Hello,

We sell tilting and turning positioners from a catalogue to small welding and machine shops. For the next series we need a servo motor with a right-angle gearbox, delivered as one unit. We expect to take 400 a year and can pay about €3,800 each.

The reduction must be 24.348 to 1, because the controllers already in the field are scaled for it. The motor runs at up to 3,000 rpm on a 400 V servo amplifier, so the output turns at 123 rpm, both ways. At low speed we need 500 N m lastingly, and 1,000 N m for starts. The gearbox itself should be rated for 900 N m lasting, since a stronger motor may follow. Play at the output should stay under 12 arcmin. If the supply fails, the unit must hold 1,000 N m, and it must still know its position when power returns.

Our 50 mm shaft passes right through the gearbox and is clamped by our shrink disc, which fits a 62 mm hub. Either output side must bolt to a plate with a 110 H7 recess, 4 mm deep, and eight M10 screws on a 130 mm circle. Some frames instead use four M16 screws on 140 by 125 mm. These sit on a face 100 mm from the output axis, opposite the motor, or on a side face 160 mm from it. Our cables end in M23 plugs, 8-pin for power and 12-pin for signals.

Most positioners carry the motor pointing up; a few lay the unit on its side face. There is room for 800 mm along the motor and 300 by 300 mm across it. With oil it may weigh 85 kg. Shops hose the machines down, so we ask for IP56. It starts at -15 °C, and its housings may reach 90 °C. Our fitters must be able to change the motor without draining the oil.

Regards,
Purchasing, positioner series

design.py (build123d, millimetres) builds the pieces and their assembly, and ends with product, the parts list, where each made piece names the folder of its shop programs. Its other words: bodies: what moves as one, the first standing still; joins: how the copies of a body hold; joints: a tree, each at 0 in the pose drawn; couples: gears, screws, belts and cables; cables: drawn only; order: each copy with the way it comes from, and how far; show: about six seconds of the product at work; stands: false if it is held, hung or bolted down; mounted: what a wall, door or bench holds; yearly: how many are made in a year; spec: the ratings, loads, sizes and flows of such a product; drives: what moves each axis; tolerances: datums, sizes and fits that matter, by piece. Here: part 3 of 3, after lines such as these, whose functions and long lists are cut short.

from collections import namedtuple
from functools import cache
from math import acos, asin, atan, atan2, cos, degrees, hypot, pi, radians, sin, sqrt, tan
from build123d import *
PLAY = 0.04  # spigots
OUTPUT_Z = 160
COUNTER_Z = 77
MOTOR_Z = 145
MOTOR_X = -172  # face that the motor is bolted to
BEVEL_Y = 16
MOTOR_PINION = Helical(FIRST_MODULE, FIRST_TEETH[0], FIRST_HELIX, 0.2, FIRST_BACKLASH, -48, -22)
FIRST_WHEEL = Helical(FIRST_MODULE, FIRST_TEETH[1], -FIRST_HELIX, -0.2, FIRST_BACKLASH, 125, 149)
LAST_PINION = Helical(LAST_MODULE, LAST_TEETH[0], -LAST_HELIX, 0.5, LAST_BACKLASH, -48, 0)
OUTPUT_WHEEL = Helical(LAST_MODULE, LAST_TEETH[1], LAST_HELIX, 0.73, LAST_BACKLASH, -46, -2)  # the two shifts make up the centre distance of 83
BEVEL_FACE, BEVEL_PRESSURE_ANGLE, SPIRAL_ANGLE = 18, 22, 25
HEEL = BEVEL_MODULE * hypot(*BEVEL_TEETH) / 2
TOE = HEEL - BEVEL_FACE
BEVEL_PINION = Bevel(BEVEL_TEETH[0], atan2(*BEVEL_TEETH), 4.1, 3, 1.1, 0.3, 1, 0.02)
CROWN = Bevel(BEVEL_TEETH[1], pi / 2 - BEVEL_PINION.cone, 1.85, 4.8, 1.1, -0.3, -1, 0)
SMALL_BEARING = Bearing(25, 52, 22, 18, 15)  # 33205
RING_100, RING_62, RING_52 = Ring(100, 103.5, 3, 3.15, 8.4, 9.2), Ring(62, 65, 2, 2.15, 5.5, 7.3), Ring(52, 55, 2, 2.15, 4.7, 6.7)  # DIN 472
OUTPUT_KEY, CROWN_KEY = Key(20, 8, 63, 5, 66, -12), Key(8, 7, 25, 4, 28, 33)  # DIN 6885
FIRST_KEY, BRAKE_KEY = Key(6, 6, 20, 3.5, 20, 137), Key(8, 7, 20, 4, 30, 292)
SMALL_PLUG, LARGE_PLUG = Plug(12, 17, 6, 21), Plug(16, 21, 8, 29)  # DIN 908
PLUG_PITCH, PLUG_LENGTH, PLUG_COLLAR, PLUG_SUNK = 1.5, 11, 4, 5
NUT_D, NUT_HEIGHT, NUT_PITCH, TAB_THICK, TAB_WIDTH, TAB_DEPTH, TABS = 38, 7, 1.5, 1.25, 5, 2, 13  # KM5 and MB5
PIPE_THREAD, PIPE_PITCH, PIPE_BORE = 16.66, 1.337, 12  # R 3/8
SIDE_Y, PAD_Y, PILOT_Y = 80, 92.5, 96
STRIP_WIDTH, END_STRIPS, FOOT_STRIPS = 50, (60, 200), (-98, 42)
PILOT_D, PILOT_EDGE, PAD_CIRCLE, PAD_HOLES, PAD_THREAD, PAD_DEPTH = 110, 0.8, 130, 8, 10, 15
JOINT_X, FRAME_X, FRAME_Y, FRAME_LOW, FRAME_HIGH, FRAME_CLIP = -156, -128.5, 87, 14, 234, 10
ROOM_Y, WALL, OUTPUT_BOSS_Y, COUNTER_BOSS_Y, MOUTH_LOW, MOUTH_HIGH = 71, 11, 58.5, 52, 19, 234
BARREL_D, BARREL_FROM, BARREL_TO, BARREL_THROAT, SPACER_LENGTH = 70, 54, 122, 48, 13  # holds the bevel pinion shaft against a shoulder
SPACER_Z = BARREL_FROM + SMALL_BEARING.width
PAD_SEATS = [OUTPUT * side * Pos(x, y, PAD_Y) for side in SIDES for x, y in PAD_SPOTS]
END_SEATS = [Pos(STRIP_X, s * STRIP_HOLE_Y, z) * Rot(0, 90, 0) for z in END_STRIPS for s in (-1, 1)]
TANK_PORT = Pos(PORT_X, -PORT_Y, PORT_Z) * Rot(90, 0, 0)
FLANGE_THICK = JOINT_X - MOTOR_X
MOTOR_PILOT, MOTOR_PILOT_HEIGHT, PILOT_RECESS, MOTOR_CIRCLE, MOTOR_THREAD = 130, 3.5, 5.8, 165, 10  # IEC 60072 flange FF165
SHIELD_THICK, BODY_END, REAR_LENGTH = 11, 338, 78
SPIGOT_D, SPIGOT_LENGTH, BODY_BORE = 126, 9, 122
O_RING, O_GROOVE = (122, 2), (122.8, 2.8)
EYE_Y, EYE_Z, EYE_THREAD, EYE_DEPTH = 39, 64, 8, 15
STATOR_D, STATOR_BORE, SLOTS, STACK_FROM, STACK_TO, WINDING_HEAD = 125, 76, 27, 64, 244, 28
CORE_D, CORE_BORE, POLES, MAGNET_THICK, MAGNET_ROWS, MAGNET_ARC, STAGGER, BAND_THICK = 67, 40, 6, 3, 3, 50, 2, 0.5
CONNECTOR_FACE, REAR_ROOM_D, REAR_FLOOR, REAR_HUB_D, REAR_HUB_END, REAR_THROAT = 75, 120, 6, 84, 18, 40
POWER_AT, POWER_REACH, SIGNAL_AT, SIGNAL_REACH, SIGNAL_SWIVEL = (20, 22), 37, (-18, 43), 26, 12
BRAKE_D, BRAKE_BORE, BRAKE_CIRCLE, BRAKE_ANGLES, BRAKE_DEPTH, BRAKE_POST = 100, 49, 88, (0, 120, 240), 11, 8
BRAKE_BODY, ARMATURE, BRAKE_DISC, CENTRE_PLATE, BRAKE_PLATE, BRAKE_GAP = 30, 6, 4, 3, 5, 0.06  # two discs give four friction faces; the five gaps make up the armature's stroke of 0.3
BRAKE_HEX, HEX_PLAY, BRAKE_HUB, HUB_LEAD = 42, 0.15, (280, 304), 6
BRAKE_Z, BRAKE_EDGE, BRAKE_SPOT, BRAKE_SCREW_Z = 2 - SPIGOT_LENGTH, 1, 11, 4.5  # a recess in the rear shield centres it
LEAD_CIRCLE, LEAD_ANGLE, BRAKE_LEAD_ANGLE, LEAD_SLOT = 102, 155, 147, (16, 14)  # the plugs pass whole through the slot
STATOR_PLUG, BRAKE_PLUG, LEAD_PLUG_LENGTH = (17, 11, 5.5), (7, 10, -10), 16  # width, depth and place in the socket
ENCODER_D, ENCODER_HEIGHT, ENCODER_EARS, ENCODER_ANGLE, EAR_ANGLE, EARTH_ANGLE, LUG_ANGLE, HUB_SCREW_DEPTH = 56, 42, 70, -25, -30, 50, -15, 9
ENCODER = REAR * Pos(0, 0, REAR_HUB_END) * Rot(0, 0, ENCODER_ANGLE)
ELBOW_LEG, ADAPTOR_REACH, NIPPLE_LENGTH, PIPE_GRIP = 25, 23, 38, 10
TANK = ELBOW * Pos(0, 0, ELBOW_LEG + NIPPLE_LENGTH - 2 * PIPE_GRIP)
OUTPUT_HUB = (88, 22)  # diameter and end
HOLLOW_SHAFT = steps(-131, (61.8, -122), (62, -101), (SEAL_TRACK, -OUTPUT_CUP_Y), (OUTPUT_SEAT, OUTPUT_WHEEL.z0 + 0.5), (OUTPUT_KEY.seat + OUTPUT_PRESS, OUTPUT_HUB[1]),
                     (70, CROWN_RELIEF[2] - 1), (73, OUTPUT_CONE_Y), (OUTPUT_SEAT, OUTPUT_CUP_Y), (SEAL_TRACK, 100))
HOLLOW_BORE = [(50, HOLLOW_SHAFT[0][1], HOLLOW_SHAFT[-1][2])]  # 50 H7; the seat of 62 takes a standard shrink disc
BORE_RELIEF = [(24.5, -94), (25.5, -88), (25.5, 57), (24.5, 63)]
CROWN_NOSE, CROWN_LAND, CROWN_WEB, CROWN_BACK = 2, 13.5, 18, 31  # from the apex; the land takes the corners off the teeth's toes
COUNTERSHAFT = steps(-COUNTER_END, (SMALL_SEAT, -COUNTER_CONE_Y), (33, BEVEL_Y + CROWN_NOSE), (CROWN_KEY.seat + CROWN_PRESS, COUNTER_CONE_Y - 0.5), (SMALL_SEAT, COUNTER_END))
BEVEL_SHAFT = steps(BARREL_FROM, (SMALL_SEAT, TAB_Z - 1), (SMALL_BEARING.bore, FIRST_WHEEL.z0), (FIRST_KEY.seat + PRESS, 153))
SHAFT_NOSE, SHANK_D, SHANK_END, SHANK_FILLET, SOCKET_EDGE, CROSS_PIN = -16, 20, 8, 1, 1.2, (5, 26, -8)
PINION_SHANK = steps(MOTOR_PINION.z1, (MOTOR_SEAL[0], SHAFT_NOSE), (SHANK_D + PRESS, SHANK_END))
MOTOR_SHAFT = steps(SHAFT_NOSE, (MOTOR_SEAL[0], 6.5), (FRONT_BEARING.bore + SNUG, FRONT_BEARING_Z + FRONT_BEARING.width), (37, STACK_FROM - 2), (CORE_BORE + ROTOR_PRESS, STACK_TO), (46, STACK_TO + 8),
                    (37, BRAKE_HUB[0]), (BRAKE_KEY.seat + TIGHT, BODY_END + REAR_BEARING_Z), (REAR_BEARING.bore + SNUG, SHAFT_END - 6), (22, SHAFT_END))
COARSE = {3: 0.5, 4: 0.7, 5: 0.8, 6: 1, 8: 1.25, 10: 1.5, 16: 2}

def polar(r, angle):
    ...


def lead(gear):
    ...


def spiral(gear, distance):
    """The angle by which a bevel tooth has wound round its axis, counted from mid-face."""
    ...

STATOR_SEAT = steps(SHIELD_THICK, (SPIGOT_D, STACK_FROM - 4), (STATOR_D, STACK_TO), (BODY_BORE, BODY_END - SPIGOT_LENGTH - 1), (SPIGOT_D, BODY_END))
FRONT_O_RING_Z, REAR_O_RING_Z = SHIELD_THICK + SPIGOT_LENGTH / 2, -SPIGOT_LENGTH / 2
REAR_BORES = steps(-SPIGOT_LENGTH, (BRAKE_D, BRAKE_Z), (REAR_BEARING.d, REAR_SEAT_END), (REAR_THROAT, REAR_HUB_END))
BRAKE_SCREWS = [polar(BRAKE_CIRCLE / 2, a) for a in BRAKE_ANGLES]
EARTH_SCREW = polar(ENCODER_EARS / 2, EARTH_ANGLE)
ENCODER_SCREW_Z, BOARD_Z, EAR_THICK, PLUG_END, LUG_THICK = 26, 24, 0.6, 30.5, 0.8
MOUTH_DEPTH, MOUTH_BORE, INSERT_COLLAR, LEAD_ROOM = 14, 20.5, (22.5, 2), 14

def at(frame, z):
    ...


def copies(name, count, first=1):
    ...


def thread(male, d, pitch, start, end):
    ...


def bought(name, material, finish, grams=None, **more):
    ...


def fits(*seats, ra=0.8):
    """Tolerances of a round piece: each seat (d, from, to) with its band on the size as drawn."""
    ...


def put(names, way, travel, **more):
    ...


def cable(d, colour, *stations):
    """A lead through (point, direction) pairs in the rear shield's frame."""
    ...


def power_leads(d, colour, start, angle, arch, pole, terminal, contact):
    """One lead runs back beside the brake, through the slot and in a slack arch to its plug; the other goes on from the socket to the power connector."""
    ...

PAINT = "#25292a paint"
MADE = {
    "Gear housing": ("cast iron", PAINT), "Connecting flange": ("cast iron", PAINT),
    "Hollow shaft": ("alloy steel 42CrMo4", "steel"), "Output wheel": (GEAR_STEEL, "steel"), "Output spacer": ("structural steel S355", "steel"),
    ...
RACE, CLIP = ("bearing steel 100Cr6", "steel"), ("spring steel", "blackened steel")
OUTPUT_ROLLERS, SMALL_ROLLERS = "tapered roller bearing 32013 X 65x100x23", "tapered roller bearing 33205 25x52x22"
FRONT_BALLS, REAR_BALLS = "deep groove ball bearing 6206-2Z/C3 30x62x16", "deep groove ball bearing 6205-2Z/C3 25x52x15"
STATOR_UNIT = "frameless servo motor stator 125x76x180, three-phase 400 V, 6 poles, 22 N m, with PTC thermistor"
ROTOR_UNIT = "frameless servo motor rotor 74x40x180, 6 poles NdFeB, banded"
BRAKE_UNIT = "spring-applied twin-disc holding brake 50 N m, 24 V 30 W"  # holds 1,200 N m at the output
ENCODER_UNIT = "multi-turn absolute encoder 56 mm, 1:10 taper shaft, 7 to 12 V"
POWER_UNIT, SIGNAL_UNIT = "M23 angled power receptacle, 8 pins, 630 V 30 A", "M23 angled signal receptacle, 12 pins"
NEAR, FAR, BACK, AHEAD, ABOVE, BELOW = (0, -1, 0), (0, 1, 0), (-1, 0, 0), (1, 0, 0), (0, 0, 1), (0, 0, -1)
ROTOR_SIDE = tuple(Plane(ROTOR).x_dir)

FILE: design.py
WINDING_END, BRAKE_OUTLET, SLACK_LOOP = STACK_TO + WINDING_HEAD - BODY_END, BRAKE_Z - BRAKE_BODY / 2, 49

product = {
    "name": "Servo gearmotor with right-angle helical bevel gearbox",
    "yearly": 400,
    "pieces": {
        **{name: {"folder": name.lower().replace(" ", "_"), "material": material, "finish": finish} for name, (material, finish) in MADE.items()},
        "Flange screw": {"bought": "ISO4762 M8x20"},  # these, and the shield, brake and encoder screws, go in with medium thread lock
        "Motor screw": {"bought": "ISO4762 M10x22", "finish": "blackened steel"},
        "Motor washer": bought("ribbed lock washer DIN 9250 S 10.5x16x1", *CLIP),  # drawn flat and plain
        "Front shield screw": {"bought": "ISO4762 M6x20"},
        "Rear shield screw": {"bought": "ISO4762 M6x60"},
        "Cover screw": {"bought": "ISO4762 M4x12", "finish": "blackened steel"},
        "Brake screw": {"bought": "ISO4762 M5x20"},
        "Encoder centre screw": {"bought": "ISO4762 M5x50"},
        "Encoder screw": {"bought": "ISO4762 M3x8"},
        "Earth screw": {"bought": "ISO4762 M4x8"},
        "Earth washer": bought("serrated lock washer DIN 6798 A 4.3", "spring steel", "zinc steel"),  # drawn flat and plain
        "Connector screw": {"bought": "ISO4762 M3x8", "finish": "blackened steel"},
        "Dowel": {"bought": "ISO2338 8x20"},
        "Cross pin": bought("coiled spring pin ISO 8750 5x26", *CLIP),
        "Lead socket screw": {"bought": "ISO4762 M3x8"},
        "Drive rivet": bought("grooved drive stud ISO 8746 2.5x5", "stainless steel 304", "steel"),
        "Small oil plug": bought("screw plug DIN 908 M12x1.5 with seal", "mild steel S235", PAINT, threads=[thread(True, SMALL_PLUG.thread, PLUG_PITCH, 0, -PLUG_LENGTH)]),
        "Large oil plug": bought("screw plug DIN 908 M16x1.5 with seal", "mild steel S235", PAINT, threads=[thread(True, LARGE_PLUG.thread, PLUG_PITCH, 0, -PLUG_LENGTH)]),
        "Pad thread protector": bought("push-in protective plug for M10 holes", "LDPE", "#6c7378 plastic"),
        "Strip thread protector": bought("push-in protective plug for M16 holes", "LDPE", "#6c7378 plastic"),
        "Eyebolt": bought("lifting eyebolt DIN 580 M8", "steel C45", PAINT, threads=[thread(True, EYE_THREAD, COARSE[EYE_THREAD], 0, -13)]),
        "Output bearing cone": bought(OUTPUT_ROLLERS, *RACE, 400),
        "Output bearing cup": bought(OUTPUT_ROLLERS, *RACE, 220),
        "Small bearing cone": bought(SMALL_ROLLERS, *RACE, 125),
        "Small bearing cup": bought(SMALL_ROLLERS, *RACE, 90),
        "Front bearing inner ring": bought(FRONT_BALLS, *RACE, 60),
        "Front bearing outer ring": bought(FRONT_BALLS, *RACE, 140),
        "Rear bearing inner ring": bought(REAR_BALLS, *RACE, 38),
        "Rear bearing outer ring": bought(REAR_BALLS, *RACE, 92),
        "Output shim": bought("shim ring DIN 988 80x100x0.5", "steel DC01", "steel"),
        "Countershaft shim": bought("shim ring DIN 988 42x52x0.5", "steel DC01", "steel"),
        "Support ring": bought("support washer DIN 988 S 42x52x2.5", "spring steel", "steel"),
        "Circlip 100": bought("internal circlip DIN 472 100x3", *CLIP, flexible=True),
        "Circlip 62": bought("internal circlip DIN 472 62x2", *CLIP, flexible=True),
        "Circlip 52": bought("internal circlip DIN 472 52x2", *CLIP, flexible=True),
        "Circlip 30": bought("external circlip DIN 471 30x1.5", *CLIP, flexible=True),
        "Circlip 20": bought("external circlip DIN 471 20x1.2", *CLIP, flexible=True),
        "Wave washer": bought("bearing preload wave washer 51x43x0.5, free height 4", *CLIP, flexible=True),
        "Slotted nut": bought("lock nut DIN 981 KM5 M25x1.5", "steel C45", "steel", threads=[thread(False, SMALL_BEARING.bore, NUT_PITCH, 0, NUT_HEIGHT)]),
        "Tab washer": bought("tab washer DIN 5406 MB5", "steel DC01", "steel"),
        "Output key": bought("parallel key DIN 6885-3 A 20x8x63", "steel C45", "steel"),
        "Crown key": bought("parallel key DIN 6885 A 8x7x25", "steel C45", "steel"),
        "First wheel key": bought("parallel key DIN 6885 A 6x6x20", "steel C45", "steel"),
        "Brake key": bought("parallel key DIN 6885 A 8x7x20", "steel C45", "steel"),
        "Output seal": bought("radial shaft seal DIN 3760 65x100x10", "rubber NBR", "#2c3031 rubber", 70),
        "Motor seal": bought("radial shaft seal DIN 3760 28x47x7", "rubber FKM", "brown rubber", 14),
        "Sealing cap": bought("rubber-coated bore sealing cap 52x6.5", "rubber NBR", PAINT, 22),
        "Shield O-ring": {"bought": "ORING 122x2"},
        "Pilot O-ring": {"bought": "ORING 124x3"},
        "Connector O-ring": {"bought": "ORING 20x1.5"},
        "Lead sleeve": bought("insulating sleeving 23x0.5, cut 16 long", "rubber FKM", "black rubber"),
        "Lead socket": bought("keyed 5 + 2 pole socket with spring terminals, 630 V 30 A", "PBT-GF30 V0", "grey plastic", 14),
        "Stator plug": bought("keyed 5-pole plug on the phase and thermistor leads, 630 V 30 A", "PBT-GF30 V0", "white plastic", 6),
        "Brake plug": bought("keyed 2-pole plug on the brake leads", "PBT-GF30 V0", "white plastic", 2),
        "Stator stack": bought(STATOR_UNIT, "electrical steel M270-35A", "steel", 7400),
        "Stator winding": bought(STATOR_UNIT, "copper", "copper", 2900),
        "Rotor core": bought(ROTOR_UNIT, "electrical steel M270-35A", "steel", 3100),
        "Rotor magnet": bought(ROTOR_UNIT, "neodymium", "nickel", 40),
        "Rotor band": bought(ROTOR_UNIT, "glass fibre", "#c9c08a plastic", 40),
        "Brake body": bought(BRAKE_UNIT, "mild steel S235", "zinc steel", 1180, threads=[thread(False, 5, COARSE[5], (x, y, 0), (x, y, -BRAKE_DEPTH)) for x, y in BRAKE_SCREWS]),
        "Brake coil": bought(BRAKE_UNIT, "copper", "copper", 280),
        "Brake armature": bought(BRAKE_UNIT, "mild steel S235", "steel", 260),
        "Brake centre plate": bought(BRAKE_UNIT, "mild steel S235", "steel", 135),
        "Brake disc": bought(BRAKE_UNIT, "phenolic laminate", "#5a4636 plastic", 30),
        "Brake hub": bought("hexagon drive hub for the holding brake, bore 30 with keyway", "steel C45", "steel", 150),
        "Encoder body": bought(ENCODER_UNIT, "aluminium 6061-T6", "aluminium", 190),
        "Encoder shaft": bought(ENCODER_UNIT, "stainless steel 304", "steel", 35),
        "Encoder board": bought(ENCODER_UNIT, "FR4", "green plastic", 15),
        "Encoder plug": bought("keyed 12-pin plug on the encoder lead", "PBT-GF30 V0", "white plastic", 2),
        "Earth lug": bought("crimp ring terminal M4, 2.5 mm2", "copper", "tin", 1),
        "Power connector": bought(POWER_UNIT, "zinc", "nickel", 110),
        "Power insert": bought(POWER_UNIT, "PBT-GF30 V0", "#8a2424 plastic", 15),
        "Feedback connector": bought(SIGNAL_UNIT, "zinc", "nickel", 90),
        "Feedback insert": bought(SIGNAL_UNIT, "PBT-GF30 V0", "#7f9278 plastic", 10),
        "Pipe adaptor": bought("hexagon adaptor M16x1.5 to R 3/8", "mild steel S235", PAINT,
                               threads=[thread(True, LARGE_PLUG.thread, PLUG_PITCH, 0, -PLUG_LENGTH), thread(True, PIPE_THREAD, PIPE_PITCH, ADAPTOR_REACH - 2, ADAPTOR_REACH + PIPE_GRIP)]),
        "Pipe elbow": bought("malleable iron elbow EN 10242 A1 3/8", "ductile iron", PAINT,
                             threads=[thread(False, PIPE_THREAD, PIPE_PITCH, ELBOW_LEG, ELBOW_LEG - PIPE_GRIP - 1.5), thread(False, PIPE_THREAD, PIPE_PITCH, (ELBOW_LEG, 0, 0), (ELBOW_LEG - PIPE_GRIP - 1.5, 0, 0))]),
        "Pipe nipple": bought("barrel nipple EN 10241 3/8", "mild steel S235", PAINT,
                              threads=[thread(True, PIPE_THREAD, PIPE_PITCH, PIPE_GRIP + 2, 0), thread(True, PIPE_THREAD, PIPE_PITCH, NIPPLE_LENGTH - PIPE_GRIP - 2, NIPPLE_LENGTH)]),
        "Breather": bought("gearbox breather plug M12x1.5 with sprung ball, opens at 0.2 bar", "brass C360", "brass", threads=[thread(True, SMALL_PLUG.thread, PLUG_PITCH, 0, -8)]),
    },
    "bodies": {  # rollers are drawn on their cones and balls on their outer rings, without cages
        "frame": ["Gear housing-1"],
        "output shaft": ["Hollow shaft-1", "Output wheel-1", "Output key-1", "Output spacer-1", *copies("Output bearing cone", 2)],
        "countershaft": ["Countershaft-1", "Crown wheel-1", "Crown key-1", *copies("Small bearing cone", 2)],
        "bevel shaft": ["Bevel pinion shaft-1", *copies("Small bearing cone", 2, 3), "Inner spacer-1", "Preload shim-1", "Tab washer-1", "Slotted nut-1", "First wheel key-1", "First wheel-1", "Circlip 20-1"],
        "rotor": ["Motor shaft-1", "Motor pinion-1", "Cross pin-1", "Rotor core-1", *copies("Rotor magnet", POLES * MAGNET_ROWS), "Rotor band-1", "Front bearing inner ring-1", "Rear bearing inner ring-1",
                  *copies("Circlip 30", 2), "Brake hub-1", "Brake key-1", *copies("Brake disc", 2), "Encoder shaft-1", "Encoder centre screw-1"],
    },

    # With its tank the unit works motor upright, the breather on top: it is filled with VG 220 oil to the level port, about 5.2 litres, and the tank takes foam and drains back
    # To work lying on its foot strips it takes 1.4 litres, up to the side plug, and the breather changes places with the roof plug
    # The oil, the sealing compound on the connecting flange and in the pipe threads, and the retaining compound on the gears' seats aren't drawn
    # Pins, rivets, seals, caps and protectors are sold oversize for their holes, and are drawn at the holes' size
    "joins": [
        *[[name, "Gear housing-1", "press"] for name in copies("Dowel", 2) + copies("Drive rivet", 2) + copies("Output seal", 2)
          + copies("Sealing cap", 2) + copies("Pad thread protector", len(PAD_SEATS)) + copies("Strip thread protector", len(END_SEATS))],
        *[[name, "Hollow shaft-1", "press"] for name in copies("Output bearing cone", 2)],
        *[[name, "Countershaft-1", "press"] for name in copies("Small bearing cone", 2) + ["Crown wheel-1"]],
        *[[name, "Bevel pinion shaft-1", "press"] for name in copies("Small bearing cone", 2, 3)],
        *[[name, "Motor shaft-1", "press"] for name in ("Rotor core-1", "Front bearing inner ring-1", "Rear bearing inner ring-1", "Brake hub-1", "Cross pin-1")],
        ["Output wheel-1", "Hollow shaft-1", "press"],
        ["First wheel-1", "Bevel pinion shaft-1", "press"],
        ["Motor pinion-1", "Motor shaft-1", "press"],
        ["Stator stack-1", "Stator housing-1", "press"],  # shrunk into the heated housing
        ["Lead sleeve-1", "Rear shield-1", "glue"],
        *[[name, "Lead socket-1", "press"] for name in ("Stator plug-1", "Brake plug-1")],
        ["Front bearing outer ring-1", "Front shield-1", "press"],
        ["Motor seal-1", "Front shield-1", "press"],
        ["Motor nameplate-1", "Stator housing-1", "glue"],
        ["Encoder plug-1", "Encoder board-1", "press"],
        ["Tank base-1", "Tank shell-1", "weld"],  # TIG all round; no bead is drawn
        ["Tank lid-1", "Tank shell-1", "weld"],
    ],
    "joints": [
        {"name": "output", "type": "hinge", "on": "frame", "moves": "output shaft", "at": [0, 0, OUTPUT_Z], "axis": FAR},
        {"name": "counter", "type": "hinge", "on": "frame", "moves": "countershaft", "at": [0, 0, COUNTER_Z], "axis": FAR},
        {"name": "bevel", "type": "hinge", "on": "frame", "moves": "bevel shaft", "at": [-SPACER_Z - SPACER_LENGTH / 2, BEVEL_Y, COUNTER_Z], "axis": BACK},
        {"name": "motor", "type": "hinge", "on": "frame", "moves": "rotor", "at": [MOTOR_X - BODY_END / 2, 0, MOTOR_Z], "axis": BACK},
    ],
    "couples": [
        {"follows": "counter", "drive": "output", "ratio": -OUTPUT_WHEEL.teeth / LAST_PINION.teeth, "between": ["Countershaft-1", "Output wheel-1"]},
        {"follows": "bevel", "drive": "counter", "ratio": -CROWN.teeth / BEVEL_PINION.teeth, "between": ["Bevel pinion shaft-1", "Crown wheel-1"]},
        {"follows": "motor", "drive": "bevel", "ratio": -FIRST_WHEEL.teeth / MOTOR_PINION.teeth, "between": ["Motor pinion-1", "First wheel-1"]},
    ],
    # 22 N m x 24.348 x 0.96 lasting at low speed, and less toward the motor's 3000 rpm; the peak is the gear unit's limit, which the amplifier keeps to.
    "drives": [{"joint": "output", "by": ["Stator stack-1", "Rotor band-1"], "rated": 500, "peak": 1000, "speed": 739, "brake": True}],
    # Rails, all from the servo amplifier in its cabinet, whose stop circuit removes torque and drops the brake:
    #   400 V three-phase, 14 A lasting, 28 A peak: power connector, lead socket and stator plug to the winding by U, V and W, 2.5 mm2; earth to its own screw in the rear shield
    #   24 V, 1.25 A, brake output: power connector, lead socket and brake plug to the coil, two leads of 0.75 mm2
    #   thermistor input: power connector, lead socket and stator plug to the PTC in the winding head, two leads of 0.25 mm2
    #   7 to 12 V, 0.15 A, with sine, cosine and data: feedback connector to the plug on the encoder's board, one shielded cable
    "cables": [
        *power_leads(2.8, "black", WINDING_END, LEAD_ANGLE + 7, 26, (STATOR_PLUG[2] + 5.5, 2.5), 3.5, (3.6, 4.5)),
        *power_leads(2.8, "brown", WINDING_END, LEAD_ANGLE + 3.5, 23, (STATOR_PLUG[2], 2.5), -1, (0, 4.5)),
        *power_leads(2.8, "grey", WINDING_END, LEAD_ANGLE, 20, (STATOR_PLUG[2] - 5.5, 2.5), -5.5, (-3.6, 4.5)),
        *power_leads(1.6, "red", BRAKE_OUTLET, BRAKE_LEAD_ANGLE + 1, 14, (BRAKE_PLUG[2], -2), 1, (2, 2)),
        *power_leads(1.6, "blue", BRAKE_OUTLET, BRAKE_LEAD_ANGLE - 1, 12, (BRAKE_PLUG[2], 2), 4, (5, 2)),
        *power_leads(1.2, "white", WINDING_END, LEAD_ANGLE - 3, 17.5, (STATOR_PLUG[2], -2.5), -2.5, (-2, 2)),
        *power_leads(1.2, "white", WINDING_END, LEAD_ANGLE - 5, 16, (STATOR_PLUG[2] - 5.5, -2.5), -5.5, (-5, 2)),
        cable(2.8, "#9ab82e", ((*(Vector(EARTH_SCREW) + Vector(polar(12, LUG_ANGLE)) + Vector(0, 0, REAR_HUB_END + 2)),), (*polar(1, LUG_ANGLE), 0)),
              ((REAR_ROOM_D / 2 - 4, POWER_AT[0], POWER_AT[1] - 2.5), (1, 0, 0)), ((CONNECTOR_FACE + LEAD_ROOM, POWER_AT[0], POWER_AT[1] - 2.5), (1, 0, 0))),
        cable(4.5, "green", ((*polar(PLUG_END, ENCODER_ANGLE), REAR_HUB_END + BOARD_Z + 4.85), (*polar(1, ENCODER_ANGLE), 0)),
              *[((*polar(SLACK_LOOP, a), SIGNAL_AT[1] + rise), (*polar(1, a - 90), climb)) for a, rise, climb in ((-60, 4, 0), (-120, 6, 0.15), (-165, 18, 0.3))],  # round the encoder and back over it, as slack for the plug
              ((-15, 15, REAR_LENGTH - 10), AHEAD), ((SLACK_LOOP - 4, 3, SIGNAL_AT[1] + 14), (1, -1, -0.7)),
              ((REAR_ROOM_D / 2 + 4, *SIGNAL_AT), (1, 0, 0)), ((CONNECTOR_FACE + LEAD_ROOM, *SIGNAL_AT), (1, 0, 0))),
    ],
    "order": [
        {"put": ["Gear housing-1"]},
        # both wheels go in over the barrel; the crown wheel hangs low while the hollow shaft is pressed into the warmed output wheel, which rests on a tube through the near bore
        {"put": ["Crown wheel-1"], "path": [[0, 0, 95], [-230, 0, 0]]},
        {"put": ["Output wheel-1"], "path": [[0, 0, 17], [-62, 0, 0], [0, -11, 0], [-18, 0, -11.5], [-160, 0, 0]]},
        {"group": "keyed hollow shaft", "steps": [{"put": ["Hollow shaft-1"]}, put("Output key-1", AHEAD, 20)]},
        put("@keyed hollow shaft", FAR, 240, aside={"Crown wheel-1": [0, 0, -5]}), put("Output spacer-1", NEAR, 90),
        # the output is lifted in its empty bores for the countershaft to pass
        {"group": "keyed countershaft", "steps": [{"put": ["Countershaft-1"]}, put("Crown key-1", AHEAD, 20)]},
        put("@keyed countershaft", NEAR, 190, aside={name: [0, 0, 6] for name in ("Hollow shaft-1", "Output key-1", "Output wheel-1", "Output spacer-1")}),
        *[step for k, way in ((1, NEAR), (2, FAR)) for step in (
            put([f"Small bearing cone-{k}", f"Small bearing cup-{k}"], way, 60), put(f"Countershaft shim-{k}", way, 40), put(f"Support ring-{k}", way, 40), put(f"Circlip 52-{k}", way, 40))],
        # the bevel pinion's bearings are pressed on, preloaded and locked on the bench; the tab is bent up after the nut is tight
        {"group": "pinion set", "steps": [
            {"put": ["Bevel pinion shaft-1"]}, put(["Small bearing cone-3", "Small bearing cup-3"], BACK, 110), *[put(name, BACK, 90) for name in ("Inner spacer-1", "Preload shim-1", "Outer spacer-1")],
            put(["Small bearing cone-4", "Small bearing cup-4"], BACK, 70), put("Tab washer-1", BACK, 50), put("Slotted nut-1", BACK, 50), put("First wheel key-1", NEAR, 30)]},
        # the set is turned into mesh along its spiral, against the shim that gives its depth; it slides out again for each trial of the contact pattern
        put("Pinion shim-1", BACK, 110),
        put("@pinion set", BACK, 140, lead=2 * pi * BEVEL_FACE * cos(BEVEL_PINION.cone) / (spiral(BEVEL_PINION, HEEL) - spiral(BEVEL_PINION, TOE)), at=[0, BEVEL_Y, COUNTER_Z]),
        *[put(name, BACK, 60) for name in ("Pinion cup spacer-1", "Pinion shim-2", "Circlip 52-3")],
        # output bearings; seals and caps follow when all shims are right
        *[step for k, way in ((1, NEAR), (2, FAR)) for step in (
            put([f"Output bearing cone-{k}", f"Output bearing cup-{k}"], way, 90), put(f"Output cup spacer-{k}", way, 60), put(f"Output shim-{k}", way, 60), put(f"Circlip 100-{k}", way, 60))],
        *[step for k, way in ((1, NEAR), (2, FAR)) for step in (put(f"Output seal-{k}", way, 60), put(f"Sealing cap-{k}", way, 20))],
        # input side, plugs and plates
        put("First wheel-1", BACK, 50), put("Circlip 20-1", BACK, 30), put(copies("Dowel", 2), BACK, 30), put("Connecting flange-1", BACK, 40), put(copies("Flange screw", 8), BACK, 40),
        put("Small oil plug-1", NEAR, 40), put(["Small oil plug-2", "Large oil plug-1"], ABOVE, 30), put("Small oil plug-3", BELOW, 30), put("Large oil plug-2", FAR, 30),
        put("Gear nameplate-1", ABOVE, 10), put(copies("Drive rivet", 2), ABOVE, 15),
        # motor; stator and brake come with their plugs, and the receptacles with their leads
        {"group": "rotor set", "steps": [
            {"put": ["Motor shaft-1"]}, put(["Rotor core-1", *copies("Rotor magnet", POLES * MAGNET_ROWS), "Rotor band-1"], AHEAD, 270),
            put("Brake key-1", ROTOR_SIDE, 30), put("Brake hub-1", BACK, 80), put("Circlip 30-2", BACK, 60)]},
        {"group": "drive end", "steps": [
            {"put": ["Front shield-1"]}, put(["Front bearing inner ring-1", "Front bearing outer ring-1"], BACK, 40), put("Circlip 62-1", BACK, 20), put("Shield O-ring-1", BACK, 30),
            put("@rotor set", BACK, 60), put("Circlip 30-1", AHEAD, 40), put("Motor seal-1", AHEAD, 30),
            put("Motor pinion-1", AHEAD, 40), put("Cross pin-1", ROTOR_SIDE, 120)]},  # the shaft's rear end stands on the press
        {"group": "rear end", "steps": [
            {"put": ["Rear shield-1"]}, put("Wave washer-1", AHEAD, 30), put(["Rear bearing inner ring-1", "Rear bearing outer ring-1"], AHEAD, 30), put("Shield O-ring-2", AHEAD, 20), put("Lead sleeve-1", AHEAD, 25)]},
        {"group": "servo motor", "steps": [
            {"put": ["Stator housing-1"]}, put(["Stator stack-1", "Stator winding-1"], AHEAD, 280), put("@drive end", AHEAD, 360), put(copies("Front shield screw", 4), AHEAD, 40),
            # the brake, released by 24 V on its plug, is slid onto its hub while the housing is open; two guide studs in its threads lead the rear shield on
            put(["Brake body-1", "Brake coil-1", "Brake armature-1", "Brake centre plate-1", *copies("Brake disc", 2)], BACK, 90),
            put("@rear end", BACK, 90), put(copies("Rear shield screw", 4), BACK, 100),  # a sleeve through the shield's throat presses on the inner ring
            put(copies("Brake screw", 3), BACK, 100), put("Lead socket-1", BACK, 70), put(copies("Lead socket screw", 2), BACK, 70), put(["Stator plug-1", "Brake plug-1"], BACK, 60),
            put(["Encoder body-1", "Encoder shaft-1", "Encoder board-1"], BACK, 90), put("Encoder centre screw-1", BACK, 100), put(copies("Encoder screw", 2), BACK, 80),
            {"put": ["Encoder plug-1"], "path": [tuple(Plane(ENCODER).x_dir * 12), [-50, 0, 0]]}, put("Earth lug-1", BACK, 70), put("Earth washer-1", BACK, 70), put("Earth screw-1", BACK, 80),
            # each head is swivelled aside for its screws and the driver
            *[step for name, ring, first in (("Feedback", 2, 5), ("Power", 1, 1)) for step in (
                put(f"Connector O-ring-{ring}", NEAR, 50), put([f"{name} connector-1", f"{name} insert-1"], NEAR, 50),
                *[{"put": copies("Connector screw", 2, first + k), "path": [[0, -8.2, 0], [0, 0, aside], [0, -40, 0]]} for k, aside in ((0, 7), (2, -7))])],
            put("Cover gasket-1", BACK, 10), put("Rear cover-1", BACK, 10), put(copies("Cover screw", 4), BACK, 20),
            put("Motor nameplate-1", NEAR, 40)]},
        put("Pilot O-ring-1", BACK, 15),
        put("@servo motor", BACK, 55, lead=lead(MOTOR_PINION), at=[MOTOR_X, 0, MOTOR_Z]),  # it goes in straight on two guide studs in the flange's threads, and the gear train turns to take the helix
        put(copies("Motor washer", 4), BACK, 440), put(copies("Motor screw", 4), BACK, 440), put("Eyebolt-1", NEAR, 50),
        put("Pipe adaptor-1", NEAR, 30), put("Pipe elbow-1", NEAR, 20), put("Pipe nipple-1", BACK, 20),
        {"group": "tank", "steps": [{"put": ["Tank shell-1"]}, put("Tank base-1", AHEAD, 20), put("Tank lid-1", BACK, 20)]},
        {"put": ["@tank"], "path": [[-15, 0, 0], [0, -80, 0]]}, put("Breather-1", BACK, 20),
        put(copies("Pad thread protector", PAD_HOLES), NEAR, 15), put(copies("Pad thread protector", PAD_HOLES, PAD_HOLES + 1), FAR, 15), put(copies("Strip thread protector", 4), AHEAD, 15),
    ],
    "tolerances": {
        "Gear housing": {"general": "ISO 2768-mK", "datums": [[FOOT_STRIPS[1], 0, 0], [JOINT_X, FRAME_Y - 2, COUNTER_Z + 15]], "features": [
            *[{"at": [ring.seat / 2, s * (OUTPUT_BOSS_Y + 7), z], "size": "H7", "position": 0.04, "ra": 1.6} for ring, z in ((RING_100, OUTPUT_Z), (RING_52, COUNTER_Z)) for s in (-1, 1)],
            *[{"at": [PILOT_D / 2, s * (PAD_Y + 1), OUTPUT_Z], "size": [-0.024, 0.013], "position": 0.06} for s in (-1, 1)],  # j6, with its lower limit opened for the mill
            {"at": [-SPACER_Z, BEVEL_Y, COUNTER_Z + SMALL_BEARING.d / 2], "size": "H7", "position": 0.04, "ra": 1.6}]},
        "Connecting flange": {"general": "ISO 2768-mK", "datums": [[0, MOTOR_CIRCLE / 2, -FLANGE_THICK]], "features": [{"at": [MOTOR_PILOT / 2, 0, -PILOT_RECESS / 2], "size": "H8", "position": 0.05}]},
        "Hollow shaft": fits(*[((HOLLOW_BORE[0][0], *ends), "H7") for ends in ((HOLLOW_BORE[0][1], BORE_RELIEF[0][1]), (BORE_RELIEF[-1][1], HOLLOW_BORE[0][2]))],
                             *[(HOLLOW_SHAFT[k], "h8") for k in (1, 2, 8)], *[(HOLLOW_SHAFT[k], "h5") for k in (3, 4, 7)]),  # disc seat and seal tracks; bearing and wheel seats
        "Output wheel": fits(((OUTPUT_KEY.seat, OUTPUT_WHEEL.z0, OUTPUT_HUB[1]), "H6")),
        "Countershaft": fits(*[(COUNTERSHAFT[k], "h5") for k in (0, 3)], (COUNTERSHAFT[2], "js5")),
        "Crown wheel": fits(((CROWN_KEY.seat, CROWN_NOSE, CROWN_BACK), "H5")),
        "Bevel pinion shaft": fits((BEVEL_SHAFT[0], "h5"), (BEVEL_SHAFT[2], "js5")),
        "First wheel": fits(((FIRST_KEY.seat, FIRST_WHEEL.z0, FIRST_WHEEL.z1), "H6")),
        "Motor pinion": fits((PINION_SHANK[1], "js5")),
        "Motor shaft": fits(((SHANK_D, SHAFT_NOSE, SHANK_END), "H6"), ((MOTOR_SHAFT[6][0], *BRAKE_HUB), "h5"), *[(MOTOR_SHAFT[k], "h5") for k in (1, 3, 7)]),
        "Stator housing": fits((STATOR_SEAT[1], "JS7"), *[(STATOR_SEAT[k], "H7") for k in (0, 3)], ra=1.6),
        "Rear shield": fits(((SPIGOT_D - PLAY, REAR_O_RING_Z + O_GROOVE[1] / 2, 0), "h7"), (REAR_BORES[1], "H7"), ra=1.6),
        "together": [["Motor shaft", "Motor pinion"]],
    },
    "show": [{"move": {"output": 360}, "seconds": 3, "steady": True}, {"move": {"output": 180}, "seconds": 1.5}, {"move": {"output": 0}, "seconds": 1.5}],
    "stands": False,  # the motor overhangs the foot strips; the unit is bolted to its machine
    "mounted": ["Gear housing-1"],
    "spec": {
        "grams": 73000,
        "size": [695, None, 260],
        "volts": 400,
        "ip": 56,
        "celsius": [-15, 90],  # from a cold start to the housings' heat in lasting work
        "rpm": 3000,
        "loads": [{"joint": "output", "newton_metres": 900}],
        "flows": [{"of": "oil", "bar": 0.2, "in": tuple(at(TANK_PORT, -PLUG_LENGTH + 2).position), "out": tuple(at(TANK, PIPE_GRIP - 2).position), "bore": PIPE_BORE - 2}],
        "mates": [["Gear housing-1", "PCD 130"]],
    },
}
